**Dock-based inspection quadcopter**

**Who and why**
- The buyer supplies unattended inspection docks to a large wind-turbine manufacturer and renegotiates its prices every year.
- The aircraft lives in the dock, flies without a pilot on site, and inspects towers, lines and roofs.

**Goals**
- 45 minutes of hovering without an accessory.
- At most 2.1 kg, plus a 240 g accessory on its back: four M2.5 threads, 20 mm across by 18 mm along, with 5 V, 1 A over USB-C.
- Thrust at least 2.5 times the weight with the accessory on.
- Wide pictures, close-ups at 2.5 and 6 times or more, 640 x 512 thermal pictures, distance to 1,500 m, and near-infrared light.
- Camera aims from straight down to 30° above the horizon and 50° to each side, at 80°/s, and stays level when the aircraft banks 40°.
- Sees obstacles all round and below. Radio reaches 8 km in clear view.
- Battery changed without tools.

**The dock**
- Hatch 800 x 750 mm, passed with rotors turning.
- Parked space 500 wide, 430 long, 220 high. The closing covers may push lightly on the rotors.
- Centring bars close to 98 mm apart, 28 mm above the landing surface.
- Two charging contacts, 12 mm apart, 55 mm behind the bars' middle and 9.4 mm up. Supply 26 V, 12 A. Ready again within an hour.

**Environment**
- IP55, -20 to 45 °C.

**Volume and price**
- 20,000 a year.
- Works cost under 1,500 dollars, with room to fall each year.

**Our means**
- We machine, form sheet metal, weld, assemble and test. Regular suppliers cast, forge, extrude, sinter, mould plastics and rubber, coat, wind coils and populate boards.

The designer's answer:

**What 45 minutes and one hatch leave open**

Hovering sets the mass, and the hatch sets the rotors. Ideal hover power falls as the rotors grow. With 360 mm propellers and 12 mm between the discs, the aircraft would be about 732 mm long, which leaves 9 mm at each end of the hatch. I take 330 mm. The front motors stand 383 apart, the rear pair 343, and the pairs 342 apart along the body, so the closest discs clear by 12.6. Turning, the aircraft takes 713 x 672 mm.

At 1.85 kg, four such discs need 84 W ideally (18.1 N x 4.65 m/s). With a figure of merit of 0.68 and 80% through motor and bridge that is 155 W. I allow 35 W for electronics, so 190 W in all. Six 6.77 Ah cells in series hold 22.1 x 6.77 = 150 Wh, or 47 minutes. At the permitted 2.1 kg the same sum gives only about 40 minutes, so my real mass budget is 1.85 kg. Four larger cells in series would store as much, but would raise the full-thrust current from 54 A to about 81 A, beyond a 60 A connector.

**Parking without folding the arms**

Hinged arms would shrink the parked aircraft, but fixed arms already measure 416 x 375 mm over the motor pods. Four hinges and locks would add cost and play for nothing. Only the blades are too long, so each turns freely on its own pivot, 85° back and 95° forward. Two blades can then lie parallel and point inward, about 435 mm wide overall. Spin straightens them.

The arms rise so that the discs can pass over the body, which keeps the motors close together. A camera under the belly would need at least 75 mm more leg and bring the height to about 270 mm. I put it in a bay in the nose instead. The belly stays 10 mm off the ground, and the height is 193 mm over the propeller screws.

**Sixteen newtons at the end of an arm**

At the weight limit each rotor must lift 2.34 x 9.81 x 2.5 / 4 = 14.4 N. I size for 16 N at 6,500 rpm. That takes 0.3 N m (140 W ideal / 0.68 / 681 rad/s). A 380 rpm/V winding gives 0.025 N m/A, so 12 A. Hovering needs about 0.085 N m against a rated 0.15. The motor drives directly: a gear would add noise and wear. Two 684 bearings carry the shaft, and an E-clip under the lower one takes the 16 N. A spacer between the inner rings carries the press force when the shaft goes in, which would otherwise pass through the balls.

Each arm is two shells of PA6-GF30, bonded near the neutral axis and screwed at the shoulder. The lower shell ends in a channel that enters the body. At the wall it carries 16 N x 145 mm = 2.3 N m. With a 2.8 mm floor and 2 mm sides its section modulus is about 155 mm³, so 15 MPa, against roughly 100 for damp nylon. The arm's sweep adds 16 N x 104 mm = 1.7 N m of twist, about 23 MPa of shear in the open channel, so the root is to be tested under both together, hot and for fatigue. Three M3 screws and a stainless clamp hold it down.

They go into a die-cast A380 deck, whose ring beam lets the four arms' moments cancel without loading the plastic body. Between its supports the front cross-member carries 16 x 150 = 2.4 N m, at about 40 MPa. Magnesium would weigh a third less, but the price aim decides for aluminium.

**A steady picture**

Six optical modules fill a head 54 wide and 58 high. Pan, roll and tilt each have a direct-drive hollow-shaft motor. To reach 80°/s in 0.1 s (14 rad/s²), my estimated inertias of 1.6, 1.2 and 0.7 x 10⁻⁴ kg m² ask for 0.0022, 0.0017 and 0.001 N m. The motors are rated 0.015, 0.009 and 0.009, which leaves room for wind, cable twist and bearing drag. The fork holds the head on the tilt motor at one side and an 8 x 12 bearing at the other.

Four hollow silicone balls carry the gimbal. Silicone stays soft at -20 °C. With the boot they give 4.9 N/mm, which under about 220 g means 24 Hz, well below the rotors' 58 Hz in hover. That is an estimate still to be tested.

**Current, air and rain**

The battery slides in from behind under the deck. Two sprung latches hold it, and chamfers on its lid stop it going in upside down. One power board on the deck carries all four motor bridges. Separate controllers in the pods would shorten the motor leads, but would put four boards where rain can enter. Soft pads pass the bridges' heat to the deck.

The core board lies under the battery floor, where downward cameras and range sensor look through the belly. A blower draws air through the chin grille and sends it over a finned sink to both sides. Satellite receiver and compass sit in the roof, the compass 115 mm behind the battery connector.

Every cable runs inside. Each arm carries three AWG20 motor leads, lamp wires and an antenna coax through one grommet. The gimbal's wires pass through its hollow shafts. Roof and belly close on foam squeezed from 1.5 to 1 mm. Rubber covers shut the ports, and a rubber lip hugs the battery.

**What 20,000 a year pays for**

Frame, covers, arms and blades are injection moulded, with draft on the walls. The frame's side openings and battery mouth need slides. Deck, heat sink and gimbal structure are die cast, and cut only at holes, bearing seats and the chip's land. Motor bases and bell caps are turned, since bearing and shaft fits decide them. Clamps, hub plates and the optics carrier are stamped. Motors' wound parts, cameras, bearings, cells, connectors and screws are bought.

**Putting it together, and taking it apart**

Antenna fins and motors go on the upper shells first, then wires and lower shells. The frame takes deck, power board and core board. Arms slide in sideways, are screwed down, and their motor leads are soldered from above. The gimbal follows, then roof, belly, propellers and battery.

Two screws free a propeller. Two more release a pod's cap and lamp board, and the motor screws lie open. Changing a whole arm means taking off roof and belly and unsoldering, which I accept for fewer connectors.

**Check against the brief**

- Hovering, 45 min: to be tested. 47 minutes empties a new pack, so landing at 45 leaves under 5%. This is the tightest target. In service the aircraft must turn home on the charge left, not the clock, or a worn or cold pack lets it fall; the reserve, to be found by test before release, shortens missions.
- Mass: not shown yet. 1.85 kg of the permitted 2.1 is a budget; the pieces must be added up before release.
- Accessory: threads (20 x 18 mm) and supply (5 V, 1 A at the right port) met; flight with 240 g to be tested.
- Thrust: 64 N / 20.5 N = 3.1 against 2.5, if the cells hold 20 V at 54 A. That is 8C, for which their rating must still be confirmed.
- Hatch: the size fits, with 43 mm at each side and 39 at each end; holding that course in gusts is to be tested. Parked space: met once the covers have pushed the blades inward, about 435 x 375 x 193 mm; trials in the dock must show that they can from every resting angle.
- Contacts: met, 12 mm apart, 55 behind the side pads' middle and 9.4 up. Centring: to be tested. At nominal size 0.2 mm a side stays between the bars, and the moulded width must keep within that.
- Recharge in an hour: to be tested. 6.77 Ah / 12 A is 34 minutes before the current tapers. Cells below 0 °C must not be charged so fast, and no heater is in the model yet: the pack needs one, unless the buyer's dock keeps it warm.
- Optics: met by the modules' ratings: 70 / 24 = 2.9 and 168 / 24 = 7 times, 640 x 512 thermal, 1,800 m, and near-infrared light.
- Aiming: the travel is met, with 60° of pan each way, 50° of roll each way, and tilt from 140° down to 113° up. Staying level in a 40° bank takes at most 57° of pan, when aimed 50° aside. The speed is met at 100°/s. At 30° up, however, the front rotors stand in the wide camera's view, and at 50° aside they enter its upper edge even when it is level. That part is missed. At 30° up the close-up cameras see past them straight ahead, but not when aimed 50° aside. Before release the buyer must say whether the aircraft may turn toward its target instead, which clears the close-ups and the level wide view, and whether rotors may show in wide pictures taken upward. If not, nose and arms must be laid out anew within the parked length.
- Obstacles and 8 km radio: to be tested, with four fisheyes, two downward cameras and an antenna on each arm.
- Battery change without tools: met, by two thumb latches.
- IP55 and temperature: to be tested. The cooling air passes the core board, so mesh and lacquer must keep damp off it.
- Price: not costed, which must be done against the 1,500 dollars before release. Fixed arms, one power board and A380 serve it.

One danger remains: the two hands of propeller share one seat, so nothing in their shape prevents a swap, and a wrong one pushes down and can throw the aircraft over at take-off. Before release the two hands must get seats that don't interchange.

design.py (build123d, millimetres) builds the pieces and their assembly, and ends with product, the parts list, where each made piece names the folder of its shop programs. Its other words: bodies: what moves as one, the first standing still; joins: how the copies of a body hold; joints: a tree, each at 0 in the pose drawn; stops: copies that meet at the end of a range; order: each copy with the way it comes from, and how far; show: about six seconds of the product at work; limbs: a latch, tab or flap that bends as part of its piece; yearly: how many are made in a year; spec: the ratings, loads, sizes and flows of such a product; drives: what moves each axis; tools: tool points with their payload; balances: it walks, flies, swims or balances; harnesses: wires and cables with their ends, holds and runs, cut to length; tolerances: datums, sizes and fits that matter, by piece. Part 1 of 4:

FILE: design.py
"""Dock-based inspection quadcopter: four fixed arms, folding blades and a three-axis camera gimbal.

The nose points to -y, so the aircraft's left is +x. Body pieces are built about the aircraft's origin,
arms and motors about their rotor axis, gimbal pieces about the middle of the tilt axis.
"""
import math
from functools import cache

from build123d import *


# ---------------------------------------------------------------- sizes
SIDES = (1, -1)
DRAFT = 0.7
WALL = 1.5
SQUEEZE = 0.25  # by which rubber is drawn into what it grips
PILOT, CLEAR = 1.7, 2.3  # holes for 2 mm thread-forming screws
PILOT_25, CLEAR_25 = 2.1, 2.8  # the same for 2.5 mm
BOSS, WELL, WELL_BOSS, WELL_FLOOR = 4.2, 4.3, 6.7, 1.5

# Body
HALF_WIDTH = 47
SEAM_Z, RIM_Z = 22, 92  # lower and upper edge of the frame
SEAL_GAP, SEAL_HEIGHT = 1, 1.5  # self-adhesive closed-cell foam, squeezed by a third with 0.07 N a mm
COVER_LIP, COVER_LIP_H = (1.7, 2.6), 2.2  # behind the gasket, set in from the skin
NOSE_Y, CHEEK_Y, BACK_Y, TAIL_Y = -135, -80, 79, 102
EDGE_R = 5
PLAN = [(39, NOSE_Y, 15), (HALF_WIDTH, -99, 20), (HALF_WIDTH, 91, 6), (38, TAIL_Y, 6)]  # half outline: x, y, radius
PROFILE = [(CHEEK_Y, SEAM_Z - 12, 0), (BACK_Y, SEAM_Z - 12, 0), (81, 66, 10), (103, 86, 8), (104, RIM_Z + 12, 0),
           (-139, RIM_Z + 12, 0), (-138, 87, 7), (-104, 76, 45), (-82, 58, 28)]  # side view: y, z, radius
DOME = [(0, 0, 0, 0), (0.5, 0.15, 1.5, 0.6), (0.9, 4.5, 11, 4.8), (1, 24, 50, 20)]  # top cover's control curve: share of its height; set-in at side, nose and tail
DOME_NOSE, DOME_TAIL = 17.3, 14.3
EYE_R, EYE_X, EYE_TAIL = 12.5, 31, 62
EYES = [(-128, -1), (95, 1)]  # y of the pods, and the way that they look
EYE_TILT, EYE_SPLAY, EYE_SEAT, EYE_D, EYE_CONE = 47, 12, 10.7, 12.8, 49
BAY = [(53.4, -6, 0), (52.5, 56, 25), (42, 76, 20), (33, 86, 6)]  # gimbal bay, round the pan axis: r, z, radius
BAY_HOLE, BAY_COLLAR = 30, (32, 2)  # the collar that the boot is stretched over: diameter and height
FLOOR_Z = 29.5  # underside of the battery floor
BELLY_Z, FOOT_Z, FOOT_X = 10, 1, 38.5
FEET_Y = (-66, 68)
GRILLE_SLOTS, GRILLE_PITCH, GRILLE_W = 11, 4.2, 2.2
VENTS_Y, VENT_L, VENT_Z, VENT_H = (-21, 0, 21), 18, 80, 3.5
OUTLET = [(-19, 42, 1), (33, 35.5, 0.8), (33, 38, 0.8), (-19, 48, 1)]  # side air outlet: y, z, radius
BUMPER = (-14, 42, 23.5, 33)  # pad that the dock's centring bars push on: y0, y1, z0, z1
PORT_Y, PORT_Z, PORT_L, PORT_H, PORT_OUT = -40, 44, 30, 19, 6
USB_Y, CARD_Y, CARD_SOCKET = -36, -44, (2.8, 12.6)  # behind the port covers
TETHER_Y, TETHER_D, TETHER_PULL = -50.5, 2.2, 5
BROW_DIMPLES, DIMPLE_D, CHEEK_NOTCH = [(-97, 83), (-81, 71.5)], 3.2, (24, 33)  # y, z on each side; z of the notch in each cheek
NOSE_CREASE = (-11, 11, -119, -118)
MOUNT_Y, MOUNT_PAD, INSERT = 15, 0.8, (2.5, 4, 4)  # accessory mount, and its inserts' thread, diameter and length
MOUNT_POINTS = [(s * 10, MOUNT_Y + way * 9) for s in SIDES for way in SIDES]
BUTTON_Y, BUTTON_Z, BUTTON_D = -19.5, 26, 5
BEACON_Y, BEACON_Z, BEACON_D, BEACON_HOLE = -72, 109.5, 20, 12
RADOME = (-21, 21, -56, -6)
TOP_FIN_Y, TOP_FIN_H, TOP_FIN_SCREWS = (32, 80), 29, (52, 68)  # on the centre line

# Inside the body
DECK_Z, DECK_T = 66.5, 1.6
DECK_PLAN = [(22, -62.5, 3), (37, -77, 2), (44.8, -77, 2), (44.8, 76, 3)]
BEAM_PLAN, BEAM_T, BEAM_TOP = [(28.2, -61.6, 3.4), (28.2, -56.6, 0.5), (37.4, -56.6, 3.4), (37.4, 52.3, 3.4)], 2.8, 78
ARM_SEATS = [[(26, -65.3, 1), (36.7, -76, 1), (44.2, -76, 1.5), (44.2, -54.6, 1), (26, -54.6, 0.5)], [(26, 50.3, 1), (44.2, 50.3, 1), (44.2, 72, 1.5), (26, 72, 1.5)]]
DECK_SCREWS = [(s * 41.5, y) for s in SIDES for y in (-27, 39)]
COVER_POST_Z = 91
DECK_POSTS = [(s * 39.5, y) for s in SIDES for y in (-38, 28)]
FRAME_POSTS = [(s * x, y) for x, y in ((27, -90), (14, 93)) for s in SIDES]
BELLY_SCREWS = [(s * 21.5, y) for s in SIDES for y in (-40, 72)]
LEG_SCREWS = [(s * FOOT_X, y) for s in SIDES for y in FEET_Y]
UNDER_BOSS_Z = 17  # where belly cover and legs meet the frame's bosses
FLOOR_WAYS = [(-22, 22, -56.5, -44), *[(s * x, s * 43, y0, y1) for s in SIDES for x, y0, y1 in ((31, -47, -33), (36.5, 12, 33), (36.5, 45, 62))]]  # for cables and air
DECK_WAYS = [(-23, 23, -58, -47.8), *[(s * 37.8, s * 50, 42.6, 49.9) for s in SIDES]]
POWER_BOARD, POWER_Z, POWER_T = (-34, 34, -49, 47), 73, 1.6
SOCKET_PINS_Y, SOCKET_PIN, DOCK_PADS = -35, 3, [(-3, 41), (3, 41)]
MOTOR_PADS, GAP_PAD = [(s * 19, y) for y in (-36, 34) for s in SIDES], (11, 16, 6)
POWER_SCREWS = [(s * 30, y) for s in SIDES for y in (-44, 42)]
CORE_BOARD, CORE_Z, CORE_T = (-25, 25, -30, 54), 17.5, 1.2
CORE_SCREWS = [(s * 21.5, y) for s in SIDES for y in (-14, 38)]
CHIP_Y, CHIP, CHIP_H, PAD_T = 22, 13, 1.6, 0.5
SINK, SINK_Z, SINK_T = (-25, 25, -18, 42), 21.3, 1.5
DUCT, DUCT_WALL, SINK_FINS, SINK_PITCH = (-44.4, 44.4, 10, 35), 1.7, 4, 4.3
BLOWER_Y, BLOWER, BLOWER_H = -2, 30, 4.5
BLOWER_SCREWS = [(s * 12.5, BLOWER_Y - 12.5) for s in SIDES]
DOWN_EYES, RANGE_Y, BELLY_LAMP_Y = [(0, -12), (0, 30)], 9, 42
DOWN_EYE_D, RANGE_SIZE = 8, (12, 6)
RADIO_AT, RADIO = (16, 22), (14, 20, 2.5)
NAV_BOARD, NAV_Z, NAV_T = (-22, 22, -78, 2), 98.5, 1
NAV_SCREWS = [(s * 18.5, y) for s in SIDES for y in (-74.5, -1.5)]
PATCH_Y = -31
COMPASS_Y, COMPASS = 80, (24, 14)
COMPASS_SCREWS = [(s * 8.5, COMPASS_Y - 3) for s in SIDES]
IMU_Y, IMU, IMU_LIFT, IMU_WEIGHT_T, IMU_T = 64, 20, 6, 4, 1
CONTACT_Y, CONTACT_BLOCK = 69, (24, 10)

# Battery
PACK = (-35, 35, -38, 106)
PACK_Z, PACK_H, PACK_WALL, PACK_EDGE, PACK_DRAFT = 48.6, 35, 1.2, 1.8, 1
PACK_KEY, RAIL_H = 3.9, 5  # the lid's chamfers, without which the pack doesn't pass the mouth; guide rails on the floor
CELL, CELL_Y, CELLS = (64.5, 127, 4.9), -24, 6  # 3.2 mm stay free over the stack, for swelling
TAB_X, TAB_W, TAB_T, TAB_SLOT = 23.5, 10, 0.3, (11, 1)
BMS_Y, BMS, BMS_T = -29, (64, 31), 1.6
PLUG_W, PLUG_H, PLUG_BLADES, PLUG_FUNNEL = 24, 8, (-8.5, -3.6, 0, 3.6, 8.5), 0.8
LATCH_Y, LATCH_X, LATCH_T, LATCH_H, BARB = 101, 37, 1.6, 12, 1.2
LIP_Y, SILL_HALF, SILL_Z = DECK_PLAN[-1][1] + 0.3, 38, 29.6  # the wiper's lip, and its sill under the pack
SILL_GROOVE, SILL_WALL = (-SILL_HALF - 0.1, SILL_HALF + 0.1, LIP_Y - 0.8, BACK_Y + 2), 1.3  # in the floor, up to the rear wall

# Arms: rotor axis x, y, and the y at which the arm meets the body
ARMS = {"front": (191.5, -171, -70), "rear": (171.5, 171, 66)}
CORNERS = [("front", 1), ("front", -1), ("rear", 1), ("rear", -1)]
ROOT_Z, ROOT_GAP = 87, 0.05
ARM_WALL, ROOT_WALL = 1.7, 3.2
ARM_TIP, ARM_BASE = (8, 7.2, 7.8), (9.6, 8.2, 10.8)  # half width, height above and depth below the seam
ARM_FLARE, FLARE_RUN = (10.5, 1.8, 12.5), 12  # what the shoulder adds to these, and how fast it dies away
NECK = [(56, 0, 0), (46, 0, 0), (38, 0, 0), (31, 0.1, 0.1), (25, 0.5, 0.6), (21, 1.1, 1.4), (17.5, 1.8, 2), (14, 2.6, 1.6),
        (11, 3.4, 0.4)]  # blend into the pod: from the rotor axis, added half width and height
POD_D, POD_TOP, POD_SEAM, POD_BOTTOM, POD_KINK = 33, 164, 154.5, 146, -13.5
SHOULDER_SCREWS = [(7, 10.5), (5.5, -10), (21, 5.5)]  # from the body along the arm, and across it
CORNER_WEB = (-4, 0, -1.5, 5)  # joins a boss in each rear arm's top to the corner behind it
POD_SCREWS = [(5.5, s * 9) for s in SIDES]
POD_CAP_X, POD_DRAIN, WEEP_D = -7.5, (-4.5, -2, -3, 3), 2.5
TONGUE_IN, TONGUE_W, TONGUE_Z, TONGUE_T, TONGUE_SHIFT = 28.5, 20, 73, 2.8, 3
TONGUE_SCREWS = [(41, -4.6), (41, 4.6), (32.5, 0)]  # M3: x, and y from the tongue's middle
CLAMP, CLAMP_T, CLEAR_3 = (29, 44.8, -7.8, 7.8), 1.5, 3.2
SOCKET_TOP = 89.5
GROMMET_D, GROMMET_BORE = 7.5, 4.3
FIN_FROM_POD, FIN_H, FIN_FOOT, FIN_SLOPE = {"front": 95, "rear": 84}, 19, -2.4, 23
LAMP_X, LAMP_SIZE, LAMP_BOARD_Z, LAMP_BOARD_T = 6.5, (6.5, 10), 152.5, 1

# Motor and propeller, from the top of the pod
BELL_D, BELL_BORE, BELL_Z, BELL_TOP = 31, 29, 3.7, 20
BASE_T, TUBE_D, TUBE_TOP = 3.2, 11, 16
STATOR_D, STATOR_Z, STATOR_H, TEETH, POLES, AIR_GAP = 26, 4.8, 11, 12, 14, 0.25
CAP_Z, CAP_RIM_Z, CAP_HUB_Z = 17.5, 18.7, 16
SHAFT_D, SHAFT_Z, SHAFT_TOP = 4, -2, 20.5
BEARING, BEARING_SEAT = (4, 9, 4), 8.99  # 684, in a seat of 9 N7
SPACER_BORE, SPACER_D, SPACER_NOSE = 4.1, 7.5, 1  # its noses meet only the inner rings of the 684 bearings
SPACER_BAND = 0.02  # plus or minus, on its length and on each of the base's two shoulders
SHIM_T, CLIP_GROOVE, CLIP_T = 0.3, 3.2, 0.6  # DIN 6799
MOTOR_PCD, LEAD_R, LEAD_HOLE, BUNG_Z = 16, 10.5, 5.5, 1
CAP_VENTS, CAP_VENT_R, CAP_VENT_D = (40, 140, 220, 320), 10, 5
HUB_PLATE_T, HUB_GAP, HUB_T, HUB_SCREW_R = 0.8, 3.6, 3, 8
PIVOT_R, PIVOT_D, PIVOT_END = 9, 4, 3
RIVET_HEAD, RIVET_SINK, PILLAR_D = (4.4, 0.6), 3.9, 5.8
FOLD = [-85, 95]  # the blades swing out as the rotor spins up
PROP_D = 330
BLADE = [(11.5, 7, 2.6, 0), (20, 12, 2.8, 6), (29, 23, 2.8, 16), (39, 30, 2.7, 21), (51, 31, 2.5, 20), (65, 29.5, 2.3, 18.5), (80, 27, 2.1, 16.5),
         (97, 24, 1.9, 14), (114, 21, 1.7, 12), (131, 18, 1.5, 11), (148, 14, 1.3, 10), (PROP_D / 2, 7, 1.1, 9)]  # radius, chord, thickness, pitch angle
CAMBER = 0.05  # with these angles a rotor lifts 4.6 N at 3,500 rpm and 16 N at 6,500
BLADE_AT = dict(zip(CORNERS, (5, -35, 25, 45)))
SPIN = dict(zip(CORNERS, (-1, 1, 1, -1)))  # 1: anticlockwise from above

# Gimbal, from the middle of the tilt axis
TILT_Y, TILT_Z, PAN_BACK = -122, 43.5, 10
PAN_Y = TILT_Y + PAN_BACK
SERVO_D, PAN_SERVO_D, SERVO_H, SERVO_HUB, SERVO_HUB_L, SERVO_BORE, SERVO_PCD = 20, 25, 7, 12, 5.5, 7, 15
SERVO_SHOULDER, SERVO_KEY, CUP_L = 0.65, (1.6, 1, 2), 8.2  # the key: width, height, and where it begins
CROSS_AT, CROSS_SEAT = 4, 8.6  # the screws that pin each rotor: from the stator's face, and their heads from the axis
TILT_FACE, ROLL_FACE, PAN_FACE = 28, 46.5, 48.2  # where each motor's stator begins
BARREL_D, BARREL_END, ROLL_END, HUB_D, GIMBAL_WALL = 23, 39.5, 59, 16, 1.2
FORK_X, FORK_Y, FORK_R, LIMB_T, LIMB_W = 34, 41, 16, 7, 12
FORK_SCREWS = [(s * (FORK_X - 1), FORK_Y - 1) for s in SIDES]
PAN_PATH = [(PAN_BACK, 43.9), (30, 33.4), (54.8, 16), (54.8, 0)]  # it keeps 40 from the head's middle; the head sweeps 38.7
PAN_SCREWS = [(34.5, 36.3), (44.3, 29.4)]
PAN_RANGE, ROLL_RANGE, TILT_RANGE = [-60, 60], [-50, 50], [-140, 113]
PAN_STOP_R, PAN_STOP_PIN, PAN_LUG = 10.5, (2, 2.3), 2.4  # two pins of the pan motor, and a lug on the arm
ROLL_STOP_R, ROLL_STOP_L, ROLL_FINGER = (12.1, 14.5), 3, 12  # a finger on the fork (degrees wide), and two shoulders on the barrel
TILT_STOP_R, TILT_PIN, TILT_STOP_L = 8.4, (2, 6), 2  # a pin in the case, and a shelf in the fork
PLATE_T, DAMPER_NECK, DAMPER_D, DAMPER_H, DAMPER_WALL = 1.4, 6, 8.8, 7, 0.6
DAMPERS = [(s * 16.2, PAN_Y + y) for s in SIDES for y in (-14.2, 16)]
HEAD_W, HEAD_H, HEAD_R = 54, 58, 13
HEAD_FACE, HEAD_SEAM, HEAD_BACK = 25.5, 12, -22  # ahead of the tilt axis
FACE_T, WINDOW_SEAT, GLASS_T = 3.6, 23.1, 0.8
HEAD_SCREWS = [(a * 21.2, b * 23.2) for a in SIDES for b in SIDES]
IDLER, IDLER_SEAT = (8, 12, 3.5), 11.99  # MR128, in a seat of 12 N7
CARRIER_AT, CARRIER_T, OPTIC_PILOT, CARRIER_SCREWS = -13, 1.5, 5, [(-20.5, -12.5), (20.5, -13.5), (-2.4, 23)]  # far back, to balance the head
HEAD_BOARD_T = 1
HEAD_BOARD_AT = CARRIER_AT - HEAD_BOARD_T
ROUND_WINDOWS = {"Thermal": (-13, 15.5, 13.5), "Wide": (13.5, -3, 13.5)}  # x, z, diameter
WINDOWS = {"Tele": [(-15.5, -12, 2), (2.8, -12, 2), (0.5, 6, 2), (-17.5, 6, 2)],
           "Medium": [(1.8, 9, 2), (20, 9, 2), (18.3, 22.5, 3), (-0.2, 22.5, 2)],
           "Rangefinder": [(-18.5, -24, 4), (-2, -24, 2), (-2, -15.3, 2), (-18.5, -15.3, 2)],
           "Infrared": [(0, -24, 2), (15, -24, 3), (15, -15.3, 2), (0, -15.3, 2)]}
FACE = [(23.25, -26.5, 11), (23.25, 25.3, 13)]  # half outline: x, z, radius
FACE_RECESSES, RECESS = [[(-20.6, 7.6, 2), (-0.4, 7.6, 1.5), (-2.6, 23.1, 1.5), (-20.6, 23.1, 7.5)],
                         [(-19.4, -24.9, 4.8), (18.5, -24.9, 6), (18.5, -14.4, 2), (-19.4, -14.4, 2.8)]], 0.9
OPTICS = {"Thermal": (-13, 15.5, 13, 13, 10), "Wide": (13.5, -3, 15, 15, 10), "Tele": (-7.5, -3, 17, 17, 14),
          "Medium": (10, 15.5, 15, 13, 10.5), "Rangefinder": (-10, -19.5, 14, 8, 6),
          "Infrared": (7.5, -19.5, 10, 8, 6)}  # x, z, width, height, barrel


# ---------------------------------------------------------------- drafted and lofted features
def rect(x0, x1, y0, y1, r=0):
    """An outline is a list of corners (u, v, radius), anticlockwise."""
    (x0, x1), (y0, y1) = sorted((x0, x1)), sorted((y0, y1))
    return [(x0, y0, r), (x1, y0, r), (x1, y1, r), (x0, y1, r)]


def pad(x, y, width, length, r=0):
    return rect(x - width / 2, x + width / 2, y - length / 2, y + length / 2, r)


def both_sides(half):
    return half + [(-u, v, r) for u, v, r in reversed(half)]


def bends(corners):
    """Each corner with its radius, the ways in and out, and the angle that it turns."""
    points = [Vector(u, v) for u, v, _ in corners]
    for k, point in enumerate(points):
        a, b = (point - points[k - 1]).normalized(), (points[(k + 1) % len(points)] - point).normalized()
        yield point, corners[k][2], a, b, math.atan2(a.cross(b).Z, a.dot(b))


def inset(corners, by):
    moved = []
    for point, r, a, b, turn in bends(corners):
        point += Vector(-a.Y - b.Y, a.X + b.X) * (by / (1 + a.dot(b)))
        moved.append((point.X, point.Y, max(r - math.copysign(1, turn) * by, 0.2) if r else 0))
    return moved


def outline(corners, at=Plane.XY, z=0):
    edges, ends = [], []
    for point, r, a, b, turn in bends(corners):
        back = r * math.tan(abs(turn) / 2)
        crown = point + (b - a).normalized() * (r / math.cos(turn / 2) - r) if r else None
        ends.append((point - a * back, crown, point + b * back))
    for (start, crown, end), following in zip(ends, ends[1:] + ends[:1]):
        if crown is not None:
            edges.append(Edge.make_three_point_arc(start, crown, end))
        edges.append(Edge.make_line(end, following[0]))
    return at.offset(z).location * Wire(edges)


def lean(height, angle=DRAFT):
    return abs(height) * math.tan(math.radians(angle))


def prism(corners, z0, z1, draft=0, at=Plane.XY):
    """The outline at z0, extruded to z1; it narrows on the way by the draft."""
    if not draft:
        return Solid.extrude(Face(outline(corners, at, z0)), at.z_dir * (z1 - z0))
    return Solid.make_loft([outline(corners, at, z0), outline(inset(corners, lean(z1 - z0, draft)), at, z1)], ruled=True)


def turned(corners, at=Plane.XY):
    """The outline (r, z, radius) revolved about the plane's normal."""
    corners = [(*c, 0)[:3] for c in corners]
    return at.location * Solid.revolve(Face(outline(corners, Plane.XZ)), 360, Axis.Z)


def pins(places, d, z0, z1, draft=DRAFT, at=Plane.XY):
    """Bosses or core pins, d across at z0 and narrowing toward z1."""
    shape = [(0, z0), (d / 2, z0), (d / 2 - lean(z1 - z0, draft), z1), (0, z1)]
    return [at.location * Pos(u, v) * Rot(Z=37) * turned(shape) for u, v in places]


def slab(z0, z1, at=Plane.XY):
    return prism(pad(0, 0, 700, 700), z0, z1, at=at)


def polar(r, angles):
    return [(r * math.cos(math.radians(a)), r * math.sin(math.radians(a))) for a in angles]


def sector(r0, r1, first, last, z0, z1, at=Plane.XY):
    """Part of a ring, between two angles."""
    return at.location * Rot(Z=first) * Solid.revolve(Face(outline(rect(r0, r1, z0, z1), Plane.XZ)), last - first, Axis.Z)


def flat_piece(corners, thickness, holes=(), windows=()):
    """A piece cut from sheet; holes: (x, y, d)."""
    with BuildPart() as part:
        with BuildSketch():
            add(Face(outline(corners)))
            for window in windows:
                add(Face(outline(window)), mode=Mode.SUBTRACT)
            for x, y, d in holes:
                with Locations((x, y)):
                    Circle(d / 2, mode=Mode.SUBTRACT)
        extrude(amount=thickness)
    return part.part


def other_hand(piece, about=Plane.YZ):
    with BuildPart() as part:
        mirror(piece, about=about)
    return part.part


# ---------------------------------------------------------------- body
PAN_PLANE = Plane((0, PAN_Y, 0), x_dir=(0, -1, 0), z_dir=(0, 0, 1))
FRAME_TOP, COVER_Z = RIM_Z - SEAL_GAP / 2, RIM_Z + SEAL_GAP / 2
KEEL_TOP = SEAM_Z - SEAL_GAP
CEILING_Z = BAY[-1][1]
PACK_FLOOR = FLOOR_Z + WALL


def eye_pods(wall=0):
    """Four teardrops that carry the fisheye cameras."""
    r = EYE_R - wall
    side = Wire([Edge.make_three_point_arc((0, r, 0), (-r / math.sqrt(2), r / math.sqrt(2), 0), (-r, 0, 0)),
                 Edge.make_bezier((-r, 0, 0), (-r, -EYE_TAIL / 2, 0), (wall - 5, wall - EYE_TAIL, 0)),
                 Edge.make_line((wall - 5, wall - EYE_TAIL, 0), (0, wall - EYE_TAIL, 0)),
                 Edge.make_line((0, wall - EYE_TAIL, 0), (0, r, 0))])
    pod = Solid.revolve(Face(side), 360, Axis.Y)
    return [Pos(s * EYE_X, y, RIM_Z) * Rot(Z=90 - 90 * way) * Rot(Y=90 - 90 * s * way) * pod for y, way in EYES for s in SIDES]


def eye_places():
    return [Pos(s * EYE_X, y, RIM_Z) * Rot(Z=90 + 90 * way - s * way * EYE_SPLAY) * Rot(X=EYE_TILT) * Pos(Z=EYE_SEAT)
            for y, way in EYES for s in SIDES]


def bay(wall=0):
    shape = inset([(0, BAY[0][1], 0), *BAY, (0, CEILING_Z, 0)], -wall)
    return turned([(max(r, 0), z, radius) for r, z, radius in shape], PAN_PLANE)


@cache
def hull(wall=0):
    """The frame's skin, or the room that lies one wall inside it."""
    nose, shoulder, hip, tail = PLAN
    wide = [nose, (2 * shoulder[0] - nose[0], 2 * shoulder[1] - nose[1], 0), (2 * hip[0] - tail[0], 2 * hip[1] - tail[1], 0), tail]
    with BuildPart() as part:
        half = HALF_WIDTH - 0.8 * wall
        add(prism(inset(PROFILE, wall), -half, half, at=Plane.YZ))
        rims = [e for e in part.edges() if abs(e.center().X) > half - 0.01 and SEAM_Z < e.center().Z < RIM_Z + 8]
        fillet(rims, EDGE_R - wall)
        add(prism(inset(both_sides(PLAN if wall else wide), wall), RIM_Z + 1, SEAM_Z - 1, DRAFT), mode=Mode.INTERSECT)
        add(bay(wall), mode=Mode.SUBTRACT)
        add(eye_pods(wall))
    return part.part


def tongue_y(end):
    root = ARMS[end][2]
    return root - math.copysign(TONGUE_SHIFT, root)


def under_room(wall, z0=SEAM_Z - 2, z1=None, draft=1):
    """The hollow under the battery floor."""
    room = prism(inset(rect(-HALF_WIDTH, HALF_WIDTH, CHEEK_Y - 0.5, BACK_Y + 0.4, EDGE_R), wall), z0, z1 or FLOOR_Z + WALL - wall, draft)
    return room - pins([(0, 0)], 2 * (BAY[0][0] - 0.4 + wall), SEAM_Z - 3, FLOOR_Z + 3, -draft, PAN_PLANE)


def side_openings(s):
    """Arm sockets, vents, air outlet and port of one side wall."""
    shapes = [rect(tongue_y(end) - TONGUE_W / 2 - 0.3, tongue_y(end) + TONGUE_W / 2 + 0.3, TONGUE_Z - 0.2, SOCKET_TOP, 0.4) for end in ARMS]
    shapes += [pad(y, VENT_Z, VENT_L, VENT_H, 1.2) for y in VENTS_Y] + [OUTLET, pad(USB_Y, PORT_Z, 9.6, 3.8, 1.6)]
    shapes += [pad(CARD_Y, PORT_Z, *CARD_SOCKET, 0.6)] * (s > 0)
    inside, outside = s * (HALF_WIDTH - 2.6), s * (HALF_WIDTH + 1)
    return [*[prism(shape, inside, outside, -1, Plane.YZ) for shape in shapes], *pins([(TETHER_Y, PORT_Z)], TETHER_D - 0.1, inside, outside, -DRAFT, Plane.YZ),
            *pins(BROW_DIMPLES, DIMPLE_D, s * (HALF_WIDTH - 0.7), outside, -5, Plane.YZ),
            prism(rect(CHEEK_Y - 3, CHEEK_Y + 0.5, *CHEEK_NOTCH, 0.4), s * (HALF_WIDTH - 3), outside, -1, Plane.YZ)]


def pack_shoulder(play):
    """The upper corner of the pack's section, with its keying chamfer."""
    half, top, key = PACK[1] + play, PACK_Z + PACK_H / 2 + play, PACK_KEY + 0.6 * play
    return [(half, top - key, 0), (half - key, top, 0)]


def battery_mouth():
    half, notch = PACK[1] + 0.3, LATCH_X + LATCH_T + 0.1
    low, high = PACK_Z - LATCH_H / 2 - 0.4, PACK_Z + LATCH_H / 2 + 0.4
    shape = both_sides([(half, PACK_FLOOR, 0), (half, low, 0), (notch, low, 0), (notch, high, 0), (half, high, 0), *pack_shoulder(0.3)])
    return prism(shape, -BACK_Y + 2.5, -TAIL_Y, -DRAFT, Plane.XZ)


def make_frame():
    groove = rect(*SILL_GROOVE, 0.4)
    with BuildPart() as room:
        add(hull(WALL))
        add(slab(PACK_FLOOR, RIM_Z + 20) + prism(groove, SILL_Z, PACK_FLOOR + 1, -DRAFT), mode=Mode.INTERSECT)
        add(pins(DECK_SCREWS, 7.4, DECK_Z, FLOOR_Z, -DRAFT), mode=Mode.SUBTRACT)
        add([prism(rect(x, math.copysign(HALF_WIDTH, x), y - 2.8, y + 2.8), DECK_Z - 0.5, FLOOR_Z, -DRAFT) for x, y in DECK_SCREWS], mode=Mode.SUBTRACT)
        add(pins(FRAME_POSTS, BOSS, COVER_POST_Z, CEILING_Z - 10, -DRAFT), mode=Mode.SUBTRACT)
        # Ribs that guide the battery and wall in the cooling air, and two that stop it
        add([prism(rect(math.copysign(PACK[1] + 0.5, x), x, y - 0.5, y + 0.5), DECK_Z - 0.3, FLOOR_Z, -0.6) for x, y in DECK_SCREWS], mode=Mode.SUBTRACT)
        add([prism(pad(s * 27, PACK[2] - 3.9, 1.2, 8), PACK_FLOOR + 9, FLOOR_Z, -DRAFT) for s in SIDES], mode=Mode.SUBTRACT)
        # Rails with a lead-in hold the pack to 0.2 a side from the mouth on
        rail = prism([(PACK[1], -32, 0), (PACK[1] + 1.1, -32, 0), (PACK[1] + 1.1, 66, 0), (PACK[1] + 2.6, 72, 0), (PACK[1] + 1.5, 72, 0), (PACK[1], 66, 0)],
                     PACK_FLOOR + RAIL_H, FLOOR_Z, -DRAFT)
        add([rail, rail.mirror(Plane.YZ)], mode=Mode.SUBTRACT)
    with BuildPart() as frame:
        add(hull())
        add(slab(SEAM_Z, FRAME_TOP), mode=Mode.INTERSECT)
        add([room.part, under_room(WALL) - prism(inset(groove, -SILL_WALL), PACK_FLOOR, SILL_Z - SILL_WALL, DRAFT)], mode=Mode.SUBTRACT)
        add(pins(BELLY_SCREWS + LEG_SCREWS, BOSS, UNDER_BOSS_Z, FLOOR_Z + 0.5, -DRAFT))
        add(pins(CORE_SCREWS, BOSS, SINK_Z + SINK_T, FLOOR_Z + 0.5, -DRAFT))
        add(prism(pad(0, DUCT[2] + DUCT_WALL / 2, BLOWER, 1.1), SINK_Z + SINK_T + BLOWER_H + 0.2, FLOOR_Z + 0.5, -DRAFT))  # shuts the duct over the blower
        add(pins([(0, PAN_Y)], BAY_COLLAR[0], CEILING_Z + WALL + BAY_COLLAR[1], CEILING_Z + 1, -DRAFT))
        collar = pad(PORT_Y, PORT_Z, PORT_L - 3, PORT_H - 3, 2.5)
        for s in SIDES:
            add(prism(rect(*BUMPER, 4), s * (HALF_WIDTH - 0.2), s * (HALF_WIDTH + 1.8), 45, Plane.YZ))
            add(prism(collar, s * (HALF_WIDTH - 0.2), s * (HALF_WIDTH + 4), 1, Plane.YZ))
            add(prism(inset(collar, 1.3), s * HALF_WIDTH, s * (HALF_WIDTH + 5), -1, Plane.YZ), mode=Mode.SUBTRACT)
            add(side_openings(s), mode=Mode.SUBTRACT)
        add(battery_mouth(), mode=Mode.SUBTRACT)
        add([*pins([(BUTTON_Y, BUTTON_Z)], BUTTON_D + 0.1, 2.5 - HALF_WIDTH, -HALF_WIDTH - 1, -1, Plane.YZ),
             *[prism(rect(*way, 2), PACK_FLOOR + 0.2, FLOOR_Z - 0.2, 1) for way in FLOOR_WAYS],
             *pins(DECK_SCREWS, 4.4, DECK_Z - 8, FLOOR_Z - 0.2, -DRAFT),
             *pins(DECK_SCREWS, PILOT_25, DECK_Z + 0.1, DECK_Z - 7),
             *pins(FRAME_POSTS, PILOT, COVER_POST_Z + 0.1, COVER_POST_Z - 5.2),
             *pins(BELLY_SCREWS + LEG_SCREWS, PILOT, UNDER_BOSS_Z - 0.1, UNDER_BOSS_Z + 7),
             *pins(CORE_SCREWS, PILOT, SINK_Z + SINK_T - 0.1, FLOOR_Z),
             *pins([(0, PAN_Y)], BAY_HOLE, CEILING_Z + 4, CEILING_Z - 1),
             *pins(DAMPERS, DAMPER_NECK, CEILING_Z + 2, CEILING_Z - 1)], mode=Mode.SUBTRACT)
    return frame.part


def top_z(y):
    """Height of the cover's crown, which falls toward the tail."""
    return COVER_Z + DOME_NOSE + (DOME_TAIL - DOME_NOSE) * (y - NOSE_Y) / (TAIL_Y - NOSE_Y)


TOP_SLOPE = math.degrees(math.atan2(DOME_TAIL - DOME_NOSE, TAIL_Y - NOSE_Y))
CROWN = Plane(Pos(0, 0, top_z(0)) * Rot(X=TOP_SLOPE))


@cache
def dome(wall=0):
    """The top cover's skin, or its room: the rim's outline, drawn in level by level."""
    rim, levels = inset(both_sides(PLAN), wall), []
    for rise, side, nose, tail in DOME:
        y0, y1 = NOSE_Y + wall + nose, TAIL_Y - wall - tail

        def lifted(p):
            y = y0 + (p.Y - NOSE_Y - wall) * (y1 - y0) / (TAIL_Y - NOSE_Y - 2 * wall)
            return p.X * (1 - side / HALF_WIDTH), y, RIM_Z - 0.2 + rise * (top_z(y) - wall - RIM_Z + 0.2)

        curves = []
        for point, r, a, b, turn in bends(rim):
            back, handle = r * math.tan(turn / 2), 4 / 3 * r * math.tan(turn / 4)
            curves.append([lifted(p) for p in (point - a * back, point - a * (back - handle), point + b * (back - handle), point + b * back)])
        levels.append([row for c, d in zip(curves, curves[1:] + curves[:1]) for row in (c, [c[-1], d[0]])])
    patches = [Face.make_bezier_surface(net) for net in zip(*levels)]
    ends = [Face(Wire([Edge.make_bezier(*row) for row in level])) for level in (levels[0], levels[-1])]
    with BuildPart() as part:
        add(Solid(Shell(patches + ends)))
        add(eye_pods(wall))
        add(prism(inset(rect(*RADOME, 9), wall), -0.5 - wall, 1.8 - wall, 35, CROWN))
    return part.part


def eye_seat(grow=0):
    """The countersink in which a fisheye camera is bonded."""
    return turned([(0, -2), (EYE_D / 2 + grow - lean(2, EYE_CONE), -2), (EYE_D / 2 + grow + lean(0.6, EYE_CONE), 0.6), (EYE_D / 2, 4), (0, 4)])


def eye_key(grow=0):
    """A lug on each camera, or the notch in its seat, that sets the picture upright"""
    return Pos(Z=-EYE_SEAT) * Rot(X=-EYE_TILT) * prism(rect(-0.8 - grow, 0.8 + grow, -4.6, -2.3 + grow, 0.3), 10.6 - 16 * grow, 11.6 + 30 * grow, -2)


def rim(by, z0, z1, draft=0):
    """The outline of the frame's upper edge with its four pods, set in and extruded."""
    def pod(wall, z):
        r = EYE_R - wall
        flank = [(r, 0, z), (r, -EYE_TAIL / 2, z), (5 - wall, wall - EYE_TAIL, z)]
        other = [(-x, y, z) for x, y, z in flank]
        return Wire([Edge.make_three_point_arc(flank[0], (0, r, z), other[0]), Edge.make_bezier(*other), Edge.make_line(other[-1], flank[-1]),
                     Edge.make_bezier(*flank[::-1])])

    teardrop = Solid.make_loft([pod(by, z0), pod(by + lean(z1 - z0, draft), z1)], ruled=True)
    return prism(inset(both_sides(PLAN), by), z0, z1, draft) + [Pos(s * EYE_X, y) * Rot(Z=90 - 90 * way) * teardrop for y, way in EYES for s in SIDES]


def mount_z(y):
    return top_z(y) + MOUNT_PAD


def make_top_cover():
    screws, seat, boards = DECK_POSTS + FRAME_POSTS, COVER_POST_Z + WELL_FLOOR, NAV_SCREWS + COMPASS_SCREWS
    lip_inside = rim(COVER_LIP[1], COVER_Z - COVER_LIP_H - 1, RIM_Z + 22, 1)
    with BuildPart() as room:
        add(dome(WALL))
        add(lip_inside, mode=Mode.INTERSECT)
        add(pins(screws, WELL_BOSS, RIM_Z - 2, RIM_Z + 22, -DRAFT) + pins(boards, BOSS, NAV_Z + NAV_T, RIM_Z + 22, -DRAFT), mode=Mode.SUBTRACT)
        add([pins([(x, y)], INSERT[1] + 3, mount_z(y) - INSERT[2] - 2, RIM_Z + 22, -DRAFT)[0] for x, y in MOUNT_POINTS], mode=Mode.SUBTRACT)
    with BuildPart() as cover:
        add(dome())
        add(prism(rect(*NOSE_CREASE, 0.4), RIM_Z + 8, RIM_Z + 20, -1) - dome(0.3), mode=Mode.SUBTRACT)
        add(pins([(0, BEACON_Y)], BEACON_D + 1.5, BEACON_Z - 2, BEACON_Z, 10))
        add([pins([(x, y)], INSERT[1] + 4, top_z(y) - 0.5, mount_z(y), 20)[0] for x, y in MOUNT_POINTS])
        add(room.part, mode=Mode.SUBTRACT)
        add(slab(COVER_Z, RIM_Z + 30), mode=Mode.INTERSECT)
        add(rim(COVER_LIP[0], COVER_Z, COVER_Z - COVER_LIP_H, 3) - rim(COVER_LIP[1], COVER_Z + 1, COVER_Z - COVER_LIP_H - 1, -DRAFT))
        add(pins(screws, WELL_BOSS - 0.2, COVER_Z + 0.5, COVER_POST_Z))
        add(pins(screws, WELL, seat, RIM_Z + 22, -DRAFT) + [place * eye_seat() for place in eye_places()], mode=Mode.SUBTRACT)
        add([*pins(screws, CLEAR, COVER_POST_Z - 0.1, seat + 0.1), *[place * eye_key(0.05) for place in eye_places()],
             *pins(boards, PILOT, NAV_Z + NAV_T - 0.1, NAV_Z + NAV_T + 5.6),
             *[pins([(x, y)], INSERT[1], mount_z(y) + 0.1, mount_z(y) - INSERT[2] - 0.8, 0.5)[0] for x, y in MOUNT_POINTS],
             *pins([(0, BEACON_Y)], BEACON_HOLE + 0.1, BEACON_Z - 4, BEACON_Z + 1),
             *pins([(0, y) for y in TOP_FIN_SCREWS], CLEAR + 0.2, -WALL - 0.2, 0.2, 3, CROWN)], mode=Mode.SUBTRACT)
    return cover.part


def make_cover_gasket():
    with BuildPart() as gasket:
        add(rim(0.1, COVER_Z - SEAL_HEIGHT, COVER_Z))
        add(rim(WALL + 0.1, COVER_Z - SEAL_HEIGHT, COVER_Z), mode=Mode.SUBTRACT)
    return gasket.part


def make_belly_gasket():
    with BuildPart() as gasket:
        add(under_room(0.2, KEEL_TOP, KEEL_TOP + SEAL_HEIGHT, 0))
        add(under_room(WALL + 0.3, KEEL_TOP, KEEL_TOP + SEAL_HEIGHT, 0), mode=Mode.SUBTRACT)
    return gasket.part


def chin_point(z, wall):
    """The chin is a cone about the pan axis."""
    return 72 + 1.4 * wall - 1.19 * (z - 4), z


@cache
def keel(wall=0):
    """Legs and belly as one skin, or its room: tapered sides, a tunnel between the legs, and the chin."""
    levels = [(FOOT_Z - 1, 42.4), (8, 44.6), (15, 46.2), (SEAM_Z + 1, HALF_WIDTH + 0.05)]
    tunnel = both_sides([(38, -4, 0), (27, BELLY_Z, 3)])
    relief = [(-57, -4, 0), (59, -4, 0), (46, 4, 6), (-44, 4, 6)]
    chin = [(0, 4), chin_point(4, wall), chin_point(SEAM_Z + 0.5, wall), (0, SEAM_Z + 0.5)]
    with BuildPart() as part:
        add(Solid.make_loft([outline(inset(rect(-x, x, CHEEK_Y - z / 44, BACK_Y + z / 55, EDGE_R), wall), z=z) for z, x in levels]))
        add(slab(FOOT_Z + wall, KEEL_TOP + wall / 2), mode=Mode.INTERSECT)
        add(prism(inset(tunnel, -wall), -100, 100, at=Plane.XZ), mode=Mode.SUBTRACT)
        add(prism(inset(relief, -wall), -60, 60, at=Plane.YZ), mode=Mode.SUBTRACT)
        add(bay(wall), mode=Mode.SUBTRACT)
        add(turned(chin, PAN_PLANE) & prism(inset(rect(-25.5, 25.5, -100, 0), -wall), 0, 30, 3), mode=Mode.SUBTRACT)
    return part.part


def grille():
    slots = []
    for k in range(GRILLE_SLOTS):
        x = (k - (GRILLE_SLOTS - 1) / 2) * GRILLE_PITCH
        y0, y1 = (PAN_Y + math.sqrt(r * r - x * x) for r in (56, 64))
        slots.append(prism(rect(x - GRILLE_W / 2, x + GRILLE_W / 2, y0, y1, 0.8), BELLY_Z - 1, KEEL_TOP - 0.5, -DRAFT))
    return slots


def make_belly_cover():
    """Belly and legs are one tub, so that a single gasket shuts the core board's bay."""
    screws = BELLY_SCREWS + LEG_SCREWS
    with BuildPart() as cover:
        add(keel())
        add(keel(WALL) - pins(screws, WELL_BOSS, UNDER_BOSS_Z, 0, -DRAFT), mode=Mode.SUBTRACT)
        add(pins(screws, WELL, UNDER_BOSS_Z - WELL_FLOOR, 0, -DRAFT), mode=Mode.SUBTRACT)
        add(pins(screws, CLEAR, UNDER_BOSS_Z + 0.1, UNDER_BOSS_Z - 2), mode=Mode.SUBTRACT)
        add(grille(), mode=Mode.SUBTRACT)
        # Openings for the downward sensors and the dock contacts
        add([*pins(DOWN_EYES, DOWN_EYE_D + 0.6, BELLY_Z - 1, BELLY_Z + 2, -1), *pins([(0, BELLY_LAMP_Y)], 8.3, BELLY_Z - 1, BELLY_Z + 2, -1),
             prism(inset(pad(0, RANGE_Y, *RANGE_SIZE, 2), -0.3), BELLY_Z - 1, BELLY_Z + 2, -1),
             prism(inset(pad(0, CONTACT_Y, *CONTACT_BLOCK, 2), -0.2), BELLY_Z - 1, BELLY_Z + 2, -1)], mode=Mode.SUBTRACT)
    return cover.part


SENSOR_COLLAR, SENSOR_COLLAR_T = rect(-9.5, 9.5, DOWN_EYES[0][1] - 7.5, DOWN_EYES[1][1] + 7.5, 3), 2
SENSOR_COLLAR_HOLES = [(x, y, DOWN_EYE_D - 4 * SQUEEZE) for x, y in DOWN_EYES]
SENSOR_COLLAR_WINDOW = inset(pad(0, RANGE_Y, *RANGE_SIZE, 2), 2 * SQUEEZE)


def make_sensor_collar():
    """Stuck into the belly cover, it hugs the three downward sensors."""
    return flat_piece(SENSOR_COLLAR, SENSOR_COLLAR_T, SENSOR_COLLAR_HOLES, [SENSOR_COLLAR_WINDOW])


CONTACT_COLLAR, CONTACT_COLLAR_WINDOW = (inset(pad(0, CONTACT_Y, *CONTACT_BLOCK, 2), by) for by in (-3, 2 * SQUEEZE))


def make_contact_collar():
    """The same round the dock's contact block."""
    return flat_piece(CONTACT_COLLAR, SENSOR_COLLAR_T, windows=[CONTACT_COLLAR_WINDOW])


def make_foot_pad():
    with BuildPart() as foot:
        add(turned([(0, 0), (3.4, 0, 0.5), (3.5, FOOT_Z), (2.33 + SQUEEZE, FOOT_Z), (2.27 + SQUEEZE, FOOT_Z + 4, 0.8), (0, FOOT_Z + 4)]))
    return foot.part


def make_port_cover():
    """It is pulled off its collar and swung aside on a barbed stalk, which stays in the wall."""
    shape, r = pad(0, 0, PORT_H, PORT_L, 4), TETHER_D / 2
    barb = -WALL - lean(RIM_Z + 1 - PORT_Z) - TETHER_PULL
    with BuildPart() as cover:
        add(prism(shape, 0, PORT_OUT, 2))
        fillet(cover.edges().group_by(Axis.Z)[-1], 2)
        add(prism(inset(shape, 1.5 + SQUEEZE), -0.2, 4.2, 1), mode=Mode.SUBTRACT)
        add(Pos(Y=TETHER_Y - PORT_Y) * turned([(0, barb - 2.5), (r - 0.3, barb - 2.5), (r + 0.6, barb - 0.4), (r + 0.6, barb), (r, barb), (r, 4.5), (0, 4.5)]))
    return cover.part


def blade_fin(y0, y1, thick, z):
    return outline(rect(-thick / 2, thick / 2, y0, y1, 0.42 * thick), z=z)

def top_fin_skin(wall=0):
    y0, y1 = TOP_FIN_Y[0] + wall, TOP_FIN_Y[1] - wall
    return Solid.make_loft([blade_fin(y0, y1, 6.6 - 2 * wall, 0), blade_fin(y0 + 20, y1 - 1, 5 - 2 * wall, TOP_FIN_H - wall)], ruled=True)


def make_top_fin():
    (y0, y1), (a, b) = TOP_FIN_Y, TOP_FIN_SCREWS
    with BuildPart() as fin:
        add(top_fin_skin())
        fillet(fin.edges().group_by(Axis.Z)[-1], 1.6)
        for low, high, top in (((y0 + 3, a - 2), (a - 6, a - 2.3), 16), ((a + 2, b - 2), (a + 2.4, b - 2.4), 27), ((b + 2, y1 - 1.5), (b + 2.4, y1 - 2.5), 27)):
            add(Solid.make_loft([blade_fin(*low, 3.8, 0), blade_fin(*high, 3.8 - top / 18, top)], ruled=True), mode=Mode.SUBTRACT)
        add(pins([(0, a), (0, b)], PILOT, 0, 8), mode=Mode.SUBTRACT)
    return fin.part


def make_beacon_lens():
    r = BEACON_HOLE / 2 - 0.05
    with BuildPart() as lens:
        add(turned([(0, 2.6), (r - 1.4, 2.6, 1), (r - 1.2, -2), (r - 0.05, -2), (r, 0), (BEACON_D / 2, 0), (BEACON_D / 2 - 0.3, 5, 1.5), (0, 5.4)]))
    return lens.part


def make_belly_lens():
    with BuildPart() as lens:
        add(turned([(0, -2.2), (6.5, -1.6, 1), (7, 0), (4.1, 0), (4.05, 2), (2.9, 2), (2.8, 0), (0, 0)]))
    return lens.part


# ---------------------------------------------------------------- arms: x runs outward through the rotor axis
def arm_heading(end):
    x, y, root = ARMS[end]
    return math.atan2(y - root, x - HALF_WIDTH)


def arm_length(end):
    x, y, root = ARMS[end]
    return math.hypot(y - root, x - HALF_WIDTH)


def arm_slope(end):
    return (POD_SEAM - ROOT_Z) / (arm_length(end) + POD_KINK)


def seam_z(end, x):
    return POD_SEAM + arm_slope(end) * min(x - POD_KINK, 0)


def arm_place(end, s=1):
    x, y, _ = ARMS[end]
    heading = math.degrees(arm_heading(end))
    return Pos(s * x, y) * Rot(Z=heading if s > 0 else 180 - heading)


def body_in_arm(end):
    """The aircraft's axes, as the left arm sees them."""
    return arm_place(end).inverse()


def arm_point(end, run, across):
    """Sections lie along the body's side at the root, and swing square to the arm further out."""
    skew = math.tan(arm_heading(end)) * max(1 - max(run, 0) / 110, 0) ** 2
    return run - arm_length(end) + skew * across, across


def arm_section(end, run, wall, wider=0, higher=0):
    flare, along = math.exp(-run / FLARE_RUN), run / arm_length(end)
    half, up, down = (base + (tip - base) * along + extra * flare - wall * math.hypot(1, extra * flare / FLARE_RUN + rise)
                      for tip, base, extra, rise in zip(ARM_TIP, ARM_BASE, ARM_FLARE, (0, -arm_slope(end), arm_slope(end))))
    curves = []
    for high, keeled in ((up + higher, 0), (-down, 0.7 * flare)):
        side = [(1, 0), (0.96 - 0.08 * keeled, 1 - 0.5 * keeled), (0.5 - 0.3 * keeled, 1.1 + 0.25 * keeled)]
        points = []
        for v, w in side + [(-v, w) for v, w in reversed(side)]:
            x, y = arm_point(end, run, math.copysign(half + wider, high) * v)
            points.append((x, y, POD_SEAM + arm_slope(end) * (x - POD_KINK) + high * w + 0.3))
        curves.append(Edge.make_bezier(*points))
    return Wire(curves)


def pod_skin(wall=0):
    return turned([(0, POD_BOTTOM + wall), (POD_D / 2 - 0.3 - wall, POD_BOTTOM + wall, 6 - wall), (POD_D / 2 - wall, POD_SEAM),
                   (BELL_D / 2 + 0.2 - wall, POD_TOP - 1.2 * wall), (0, POD_TOP - 1.2 * wall)])


@cache
def arm_skin(end, wall=0):
    """Shoulder, tube and motor pod, or the room inside them."""
    tube = [arm_section(end, run, wall) for run in (-1, 3, 8, 15, 24, 36, 50, 65, 80, 95)]
    neck = [arm_section(end, arm_length(end) - back + wall / 2, wall, *blend) for back, *blend in NECK]
    with BuildPart() as part:
        add(Solid.make_loft(tube + neck))
        add(pod_skin(wall))
    return part.part


def seam_side(end, way, past=0):
    """All that lies above (1) or below (-1) the seam between the halves."""
    line = [(x, seam_z(end, x) - way * past, 0) for x in (-280, POD_KINK, 80)]
    return prism([*line, (80, POD_SEAM + way * 200, 0), (-280, POD_SEAM + way * 200, 0)], -120, 120, at=Plane.XZ)


def outboard(end, way, wall=0):
    """All that lies beyond the arm's drafted root face."""
    face = Pos(HALF_WIDTH + ROOT_GAP + lean(6) + wall, 0, ROOT_Z) * Rot(Y=90 + way * DRAFT)
    return slab(0, 300, Plane(body_in_arm(end) * face))


def arm_screws(end):
    """Where the halves are screwed together: x, y, and the height at which their bosses meet."""
    forward = math.copysign(1, arm_heading(end))
    places = [arm_point(end, run + 2, forward * across) for run, across in SHOULDER_SCREWS]
    return [(x, y, seam_z(end, x) - 1) for x, y in places]


def grommet_place(end, s=1):
    x, y = HALF_WIDTH + ROOT_GAP + lean(6), ARMS[end][2]
    return Pos(s * x, y, ROOT_Z - 0.3) * Rot(Y=90 * s)


def fin_place(end):
    x = -FIN_FROM_POD[end]
    return Pos(x, 0, seam_z(end, x) + ARM_TIP[1] + 1)


def fin_skin(wall=0, foot=-9):
    def level(z):
        chord, thick = 15 - 0.42 * z - 2 * wall, 6.4 - 0.12 * z - 2 * wall
        return outline(pad(0.05 * z, 0, chord, thick, 0.42 * thick), z=z)

    return Solid.make_loft([level(foot), level(FIN_H - 1.5 * wall)], ruled=True)


def fin_foot(z):
    """All above a plane that slopes as the arms do."""
    return slab(0, 300, Plane(Pos(Z=z) * Rot(Y=-FIN_SLOPE)))


@cache
def arm_top(end):
    with BuildPart() as room:
        add(arm_skin(end, ARM_WALL))
        add(outboard(end, 1, ROOT_WALL), mode=Mode.INTERSECT)
        add([boss for x, y, z in arm_screws(end) for boss in pins([(x, y)], BOSS, z - 3, z + 16, -DRAFT)], mode=Mode.SUBTRACT)
        if end == "rear":
            add(Pos(arm_screws(end)[0]) * Rot(Z=-math.degrees(arm_heading(end))) * prism(rect(*CORNER_WEB), -3, 16, -DRAFT), mode=Mode.SUBTRACT)
    with BuildPart() as arm:
        add(arm_skin(end))
        add(room.part, mode=Mode.SUBTRACT)
        add(seam_side(end, 1) & outboard(end, 1), mode=Mode.INTERSECT)
        add([boss for x, y, z in arm_screws(end) for boss in pins([(x, y)], BOSS - 0.2, z, z + 3, -DRAFT)])
        add(pins(POD_SCREWS, BOSS, LAMP_BOARD_Z + LAMP_BOARD_T, POD_TOP - 1, -DRAFT))
        add([*[hole for x, y, z in arm_screws(end) for hole in pins([(x, y)], PILOT, z - 0.1, z + 5.1)],
             *pins(POD_SCREWS, PILOT, LAMP_BOARD_Z, POD_TOP - 3),
             *pins(polar(MOTOR_PCD / 2, (0, 120, 240)), CLEAR_25, POD_TOP - 2.5, POD_TOP + 1),
             *pins([(0, 0)], 9, POD_TOP - 2.5, POD_TOP + 1),
             *pins([(-LEAD_R, 0)], LEAD_HOLE + 0.5, POD_TOP - 2.5, POD_TOP + 1),
             fin_place(end) * (fin_skin(-0.05) & fin_foot(-4)),
             body_in_arm(end) * grommet_place(end) * pins([(0, 0)], GROMMET_D, -1, ROOT_WALL + 0.5, 0)[0],
             prism([(-1.5, POD_SEAM - 1, 0), (1.5, POD_SEAM - 1, 0), (1.2, POD_SEAM + 6, 1), (-1.2, POD_SEAM + 6, 1)], 13, 18, at=Plane.YZ)],  # vent
            mode=Mode.SUBTRACT)
    return arm.part


def tongue(end, wall=0):
    """The channel that enters the body and is screwed to the deck"""
    y, half = tongue_y(end), TONGUE_W / 2 - wall
    shape = rect(TONGUE_IN - wall, HALF_WIDTH + (-0.6 if wall else 1), y - half, y + half)
    return body_in_arm(end) * prism(shape, TONGUE_Z + (TONGUE_T if wall else 0), RIM_Z + 5, -DRAFT)


def beyond_cap_seam(shift=0, draft=-DRAFT):
    return prism(rect(POD_CAP_X + shift, 40, -40, 40), POD_SEAM + 1, POD_BOTTOM - 1, draft)


def weep_hole(end):
    """At the lowest point of the shoulder, 13 below the grommet."""
    x, y = arm_point(end, ROOT_WALL + WEEP_D, 0)
    return pins([(x, y)], WEEP_D, ROOT_Z - 25, ROOT_Z - 8)[0]


@cache
def arm_bottom(end):
    with BuildPart() as room:
        add(arm_skin(end, ARM_WALL))
        add(outboard(end, -1, ROOT_WALL), mode=Mode.INTERSECT)
        add([boss for x, y, z in arm_screws(end) for boss in pins([(x, y)], WELL_BOSS, z, z - 30, -DRAFT)], mode=Mode.SUBTRACT)
        web = Rot(Z=-math.degrees(arm_heading(end))) * prism(rect(-5, 0, -3, 3), -0.3, -30, -DRAFT)  # ties a boss to the root wall
        add([Pos(place) * web for place in arm_screws(end)[:2]], mode=Mode.SUBTRACT)
        add(beyond_cap_seam(-ARM_WALL), mode=Mode.SUBTRACT)  # a dam between the pod and the tube
    with BuildPart() as arm:
        add(arm_skin(end))
        add(outboard(end, -1), mode=Mode.INTERSECT)
        add(tongue(end) - tongue(end, 2))
        add(room.part, mode=Mode.SUBTRACT)
        add(seam_side(end, -1), mode=Mode.INTERSECT)
        add(beyond_cap_seam(), mode=Mode.SUBTRACT)
        add([well for x, y, z in arm_screws(end) for well in pins([(x, y)], WELL, z - WELL_FLOOR, z - 30, -DRAFT)], mode=Mode.SUBTRACT)
        add([*[hole for x, y, z in arm_screws(end) for hole in pins([(x, y)], CLEAR, z + 0.1, z - 2)],
             *pins([(x, tongue_y(end) + y) for x, y in TONGUE_SCREWS], CLEAR_3, TONGUE_Z + 3, TONGUE_Z - 1, at=Plane(body_in_arm(end))),
             body_in_arm(end) * grommet_place(end) * pins([(0, 0)], GROMMET_D, -1.5, ROOT_WALL + 0.5, 0)[0],
             weep_hole(end)], mode=Mode.SUBTRACT)
    return arm.part


def make_pod_cap():
    """Carries the lamp's lens and the drain; two screws take it off, and the motor's screws lie open."""
    with BuildPart() as cap:
        add(pod_skin())
        add(pod_skin(ARM_WALL) - pins(POD_SCREWS, WELL_BOSS, LAMP_BOARD_Z, POD_BOTTOM - 1, -DRAFT), mode=Mode.SUBTRACT)
        add(beyond_cap_seam(ROOT_GAP, DRAFT) & slab(0, POD_SEAM), mode=Mode.INTERSECT)
        add(pins(POD_SCREWS, WELL, LAMP_BOARD_Z - WELL_FLOOR, POD_BOTTOM - 1, -DRAFT), mode=Mode.SUBTRACT)
        add([*pins(POD_SCREWS, CLEAR, LAMP_BOARD_Z + 0.1, LAMP_BOARD_Z - 2),
             *[prism(shape, POD_BOTTOM - 1, POD_BOTTOM + 2.5, -1) for shape in (pad(LAMP_X, 0, *LAMP_SIZE, 2.8), rect(*POD_DRAIN, 1))]], mode=Mode.SUBTRACT)
    return cap.part


CLAMP_HOLES = [(x, y, CLEAR_3) for x, y in TONGUE_SCREWS]


def make_arm_clamp():
    """Spreads the three screws' force over the tongue's floor, out to its walls."""
    return flat_piece(rect(*CLAMP, 2), CLAMP_T, CLAMP_HOLES)


def make_front_left_arm_top():
    return arm_top("front")


def make_front_left_arm_bottom():
    return arm_bottom("front")


def make_rear_left_arm_top():
    return arm_top("rear")


def make_rear_left_arm_bottom():
    return arm_bottom("rear")


def make_front_right_arm_top():
    return other_hand(arm_top("front"), Plane.XZ)


def make_front_right_arm_bottom():
    return other_hand(arm_bottom("front"), Plane.XZ)


def make_rear_right_arm_top():
    return other_hand(arm_top("rear"), Plane.XZ)


def make_rear_right_arm_bottom():
    return other_hand(arm_bottom("rear"), Plane.XZ)


def make_arm_fin():
    with BuildPart() as fin:
        add(fin_skin())
        fillet(fin.edges().group_by(Axis.Z)[-1], 1.4)
        add(fin_foot(FIN_FOOT), mode=Mode.INTERSECT)
        add(fin_skin(1.1), mode=Mode.SUBTRACT)
    return fin.part


def make_lamp_lens():
    with BuildPart() as lens:
        add(prism(pad(0, 0, *LAMP_SIZE, 2.8), ARM_WALL, -2.8, 1))
        fillet(lens.edges().group_by(Axis.Z)[0], 2.3)
        add(prism(inset(pad(0, 0, *LAMP_SIZE, 2.8), 1.3), ARM_WALL, -0.9, 8), mode=Mode.SUBTRACT)
    return lens.part


def make_arm_grommet():
    bore, r = GROMMET_BORE / 2, GROMMET_D / 2 + SQUEEZE
    with BuildPart() as grommet:
        add(turned([(bore, 0), (r, 0), (r, ROOT_WALL + 0.1), (r + 0.7, ROOT_WALL + 0.1), (r + 0.7, ROOT_WALL + 1.1), (bore, ROOT_WALL + 1.1, 1.5)]))
    return grommet.part


# ---------------------------------------------------------------- rotor motor and propeller
MOTOR_SCREWS = polar(MOTOR_PCD / 2, (0, 120, 240))
HUB_SCREWS = polar(HUB_SCREW_R, (90, 270))
PIVOTS = polar(PIVOT_R, (0, 180))
LEAD_IN = 0.3
SHOULDER_D, STATOR_STOP_D, CAP_HUB_D, CAP_NOSE_D = 8, 12.6, 8, 5.4


TUBE_R, SPIGOT_R, CAP_BORE = TUBE_D / 2 - 0.02, BELL_BORE / 2 - 0.02, SHAFT_D - 0.03
BASE_OUTSIDE = [(TUBE_R - LEAD_IN, TUBE_TOP), (TUBE_R, TUBE_TOP - LEAD_IN), (TUBE_R, STATOR_Z), (STATOR_STOP_D / 2, STATOR_Z),
                (STATOR_STOP_D / 2, BASE_T), (BELL_D / 2, BASE_T)]
CAP_UNDERSIDE = [(CAP_NOSE_D / 2, CAP_HUB_Z), (CAP_HUB_D / 2, CAP_Z), (SPIGOT_R - LEAD_IN, CAP_Z), (SPIGOT_R, CAP_Z + LEAD_IN),
                 (SPIGOT_R, CAP_RIM_Z), (BELL_D / 2, CAP_RIM_Z)]
CAP_EDGE = [(BELL_D / 2, BELL_TOP - 0.7), (BELL_D / 2 - 0.7, BELL_TOP)]


def make_motor_base():
    seat = BEARING_SEAT / 2
    with BuildPart() as base:
        add(turned([*BASE_OUTSIDE, (BELL_D / 2, 0), (seat + LEAD_IN, 0), (seat, LEAD_IN), (seat, BEARING[2]), (SHOULDER_D / 2, BEARING[2]),
                    (SHOULDER_D / 2, TUBE_TOP - BEARING[2]), (seat, TUBE_TOP - BEARING[2]), (seat, TUBE_TOP - LEAD_IN), (seat + LEAD_IN, TUBE_TOP)]))
        with BuildSketch():
            with Locations(*MOTOR_SCREWS):
                Circle(2.5 / 2)
            with Locations((-LEAD_R, 0)):
                Circle(LEAD_HOLE / 2)
        extrude(amount=BASE_T, mode=Mode.SUBTRACT)
    return base.part


def make_bell_ring():
    with BuildPart() as ring:
        with BuildSketch(Plane.XY.offset(BELL_Z)):
            Circle(BELL_D / 2)
            Circle(BELL_BORE / 2, mode=Mode.SUBTRACT)
        extrude(amount=CAP_RIM_Z - BELL_Z)
    return ring.part


def make_bell_cap():
    with BuildPart() as cap:
        add(turned([(CAP_BORE / 2, CAP_HUB_Z), *CAP_UNDERSIDE, *CAP_EDGE, (CAP_BORE / 2, BELL_TOP)]))
        with BuildSketch(Plane.XY.offset(CAP_Z)):
            with Locations(*HUB_SCREWS):
                Circle(2.5 / 2)
            with Locations(*polar(CAP_VENT_R, CAP_VENTS)):
                Circle(CAP_VENT_D / 2)
        extrude(amount=BELL_TOP - CAP_Z, mode=Mode.SUBTRACT)
    return cap.part


JOURNAL_R, GROOVE_Z, GROOVE_W = SHAFT_D / 2, -SHIM_T - CLIP_T, 0.7
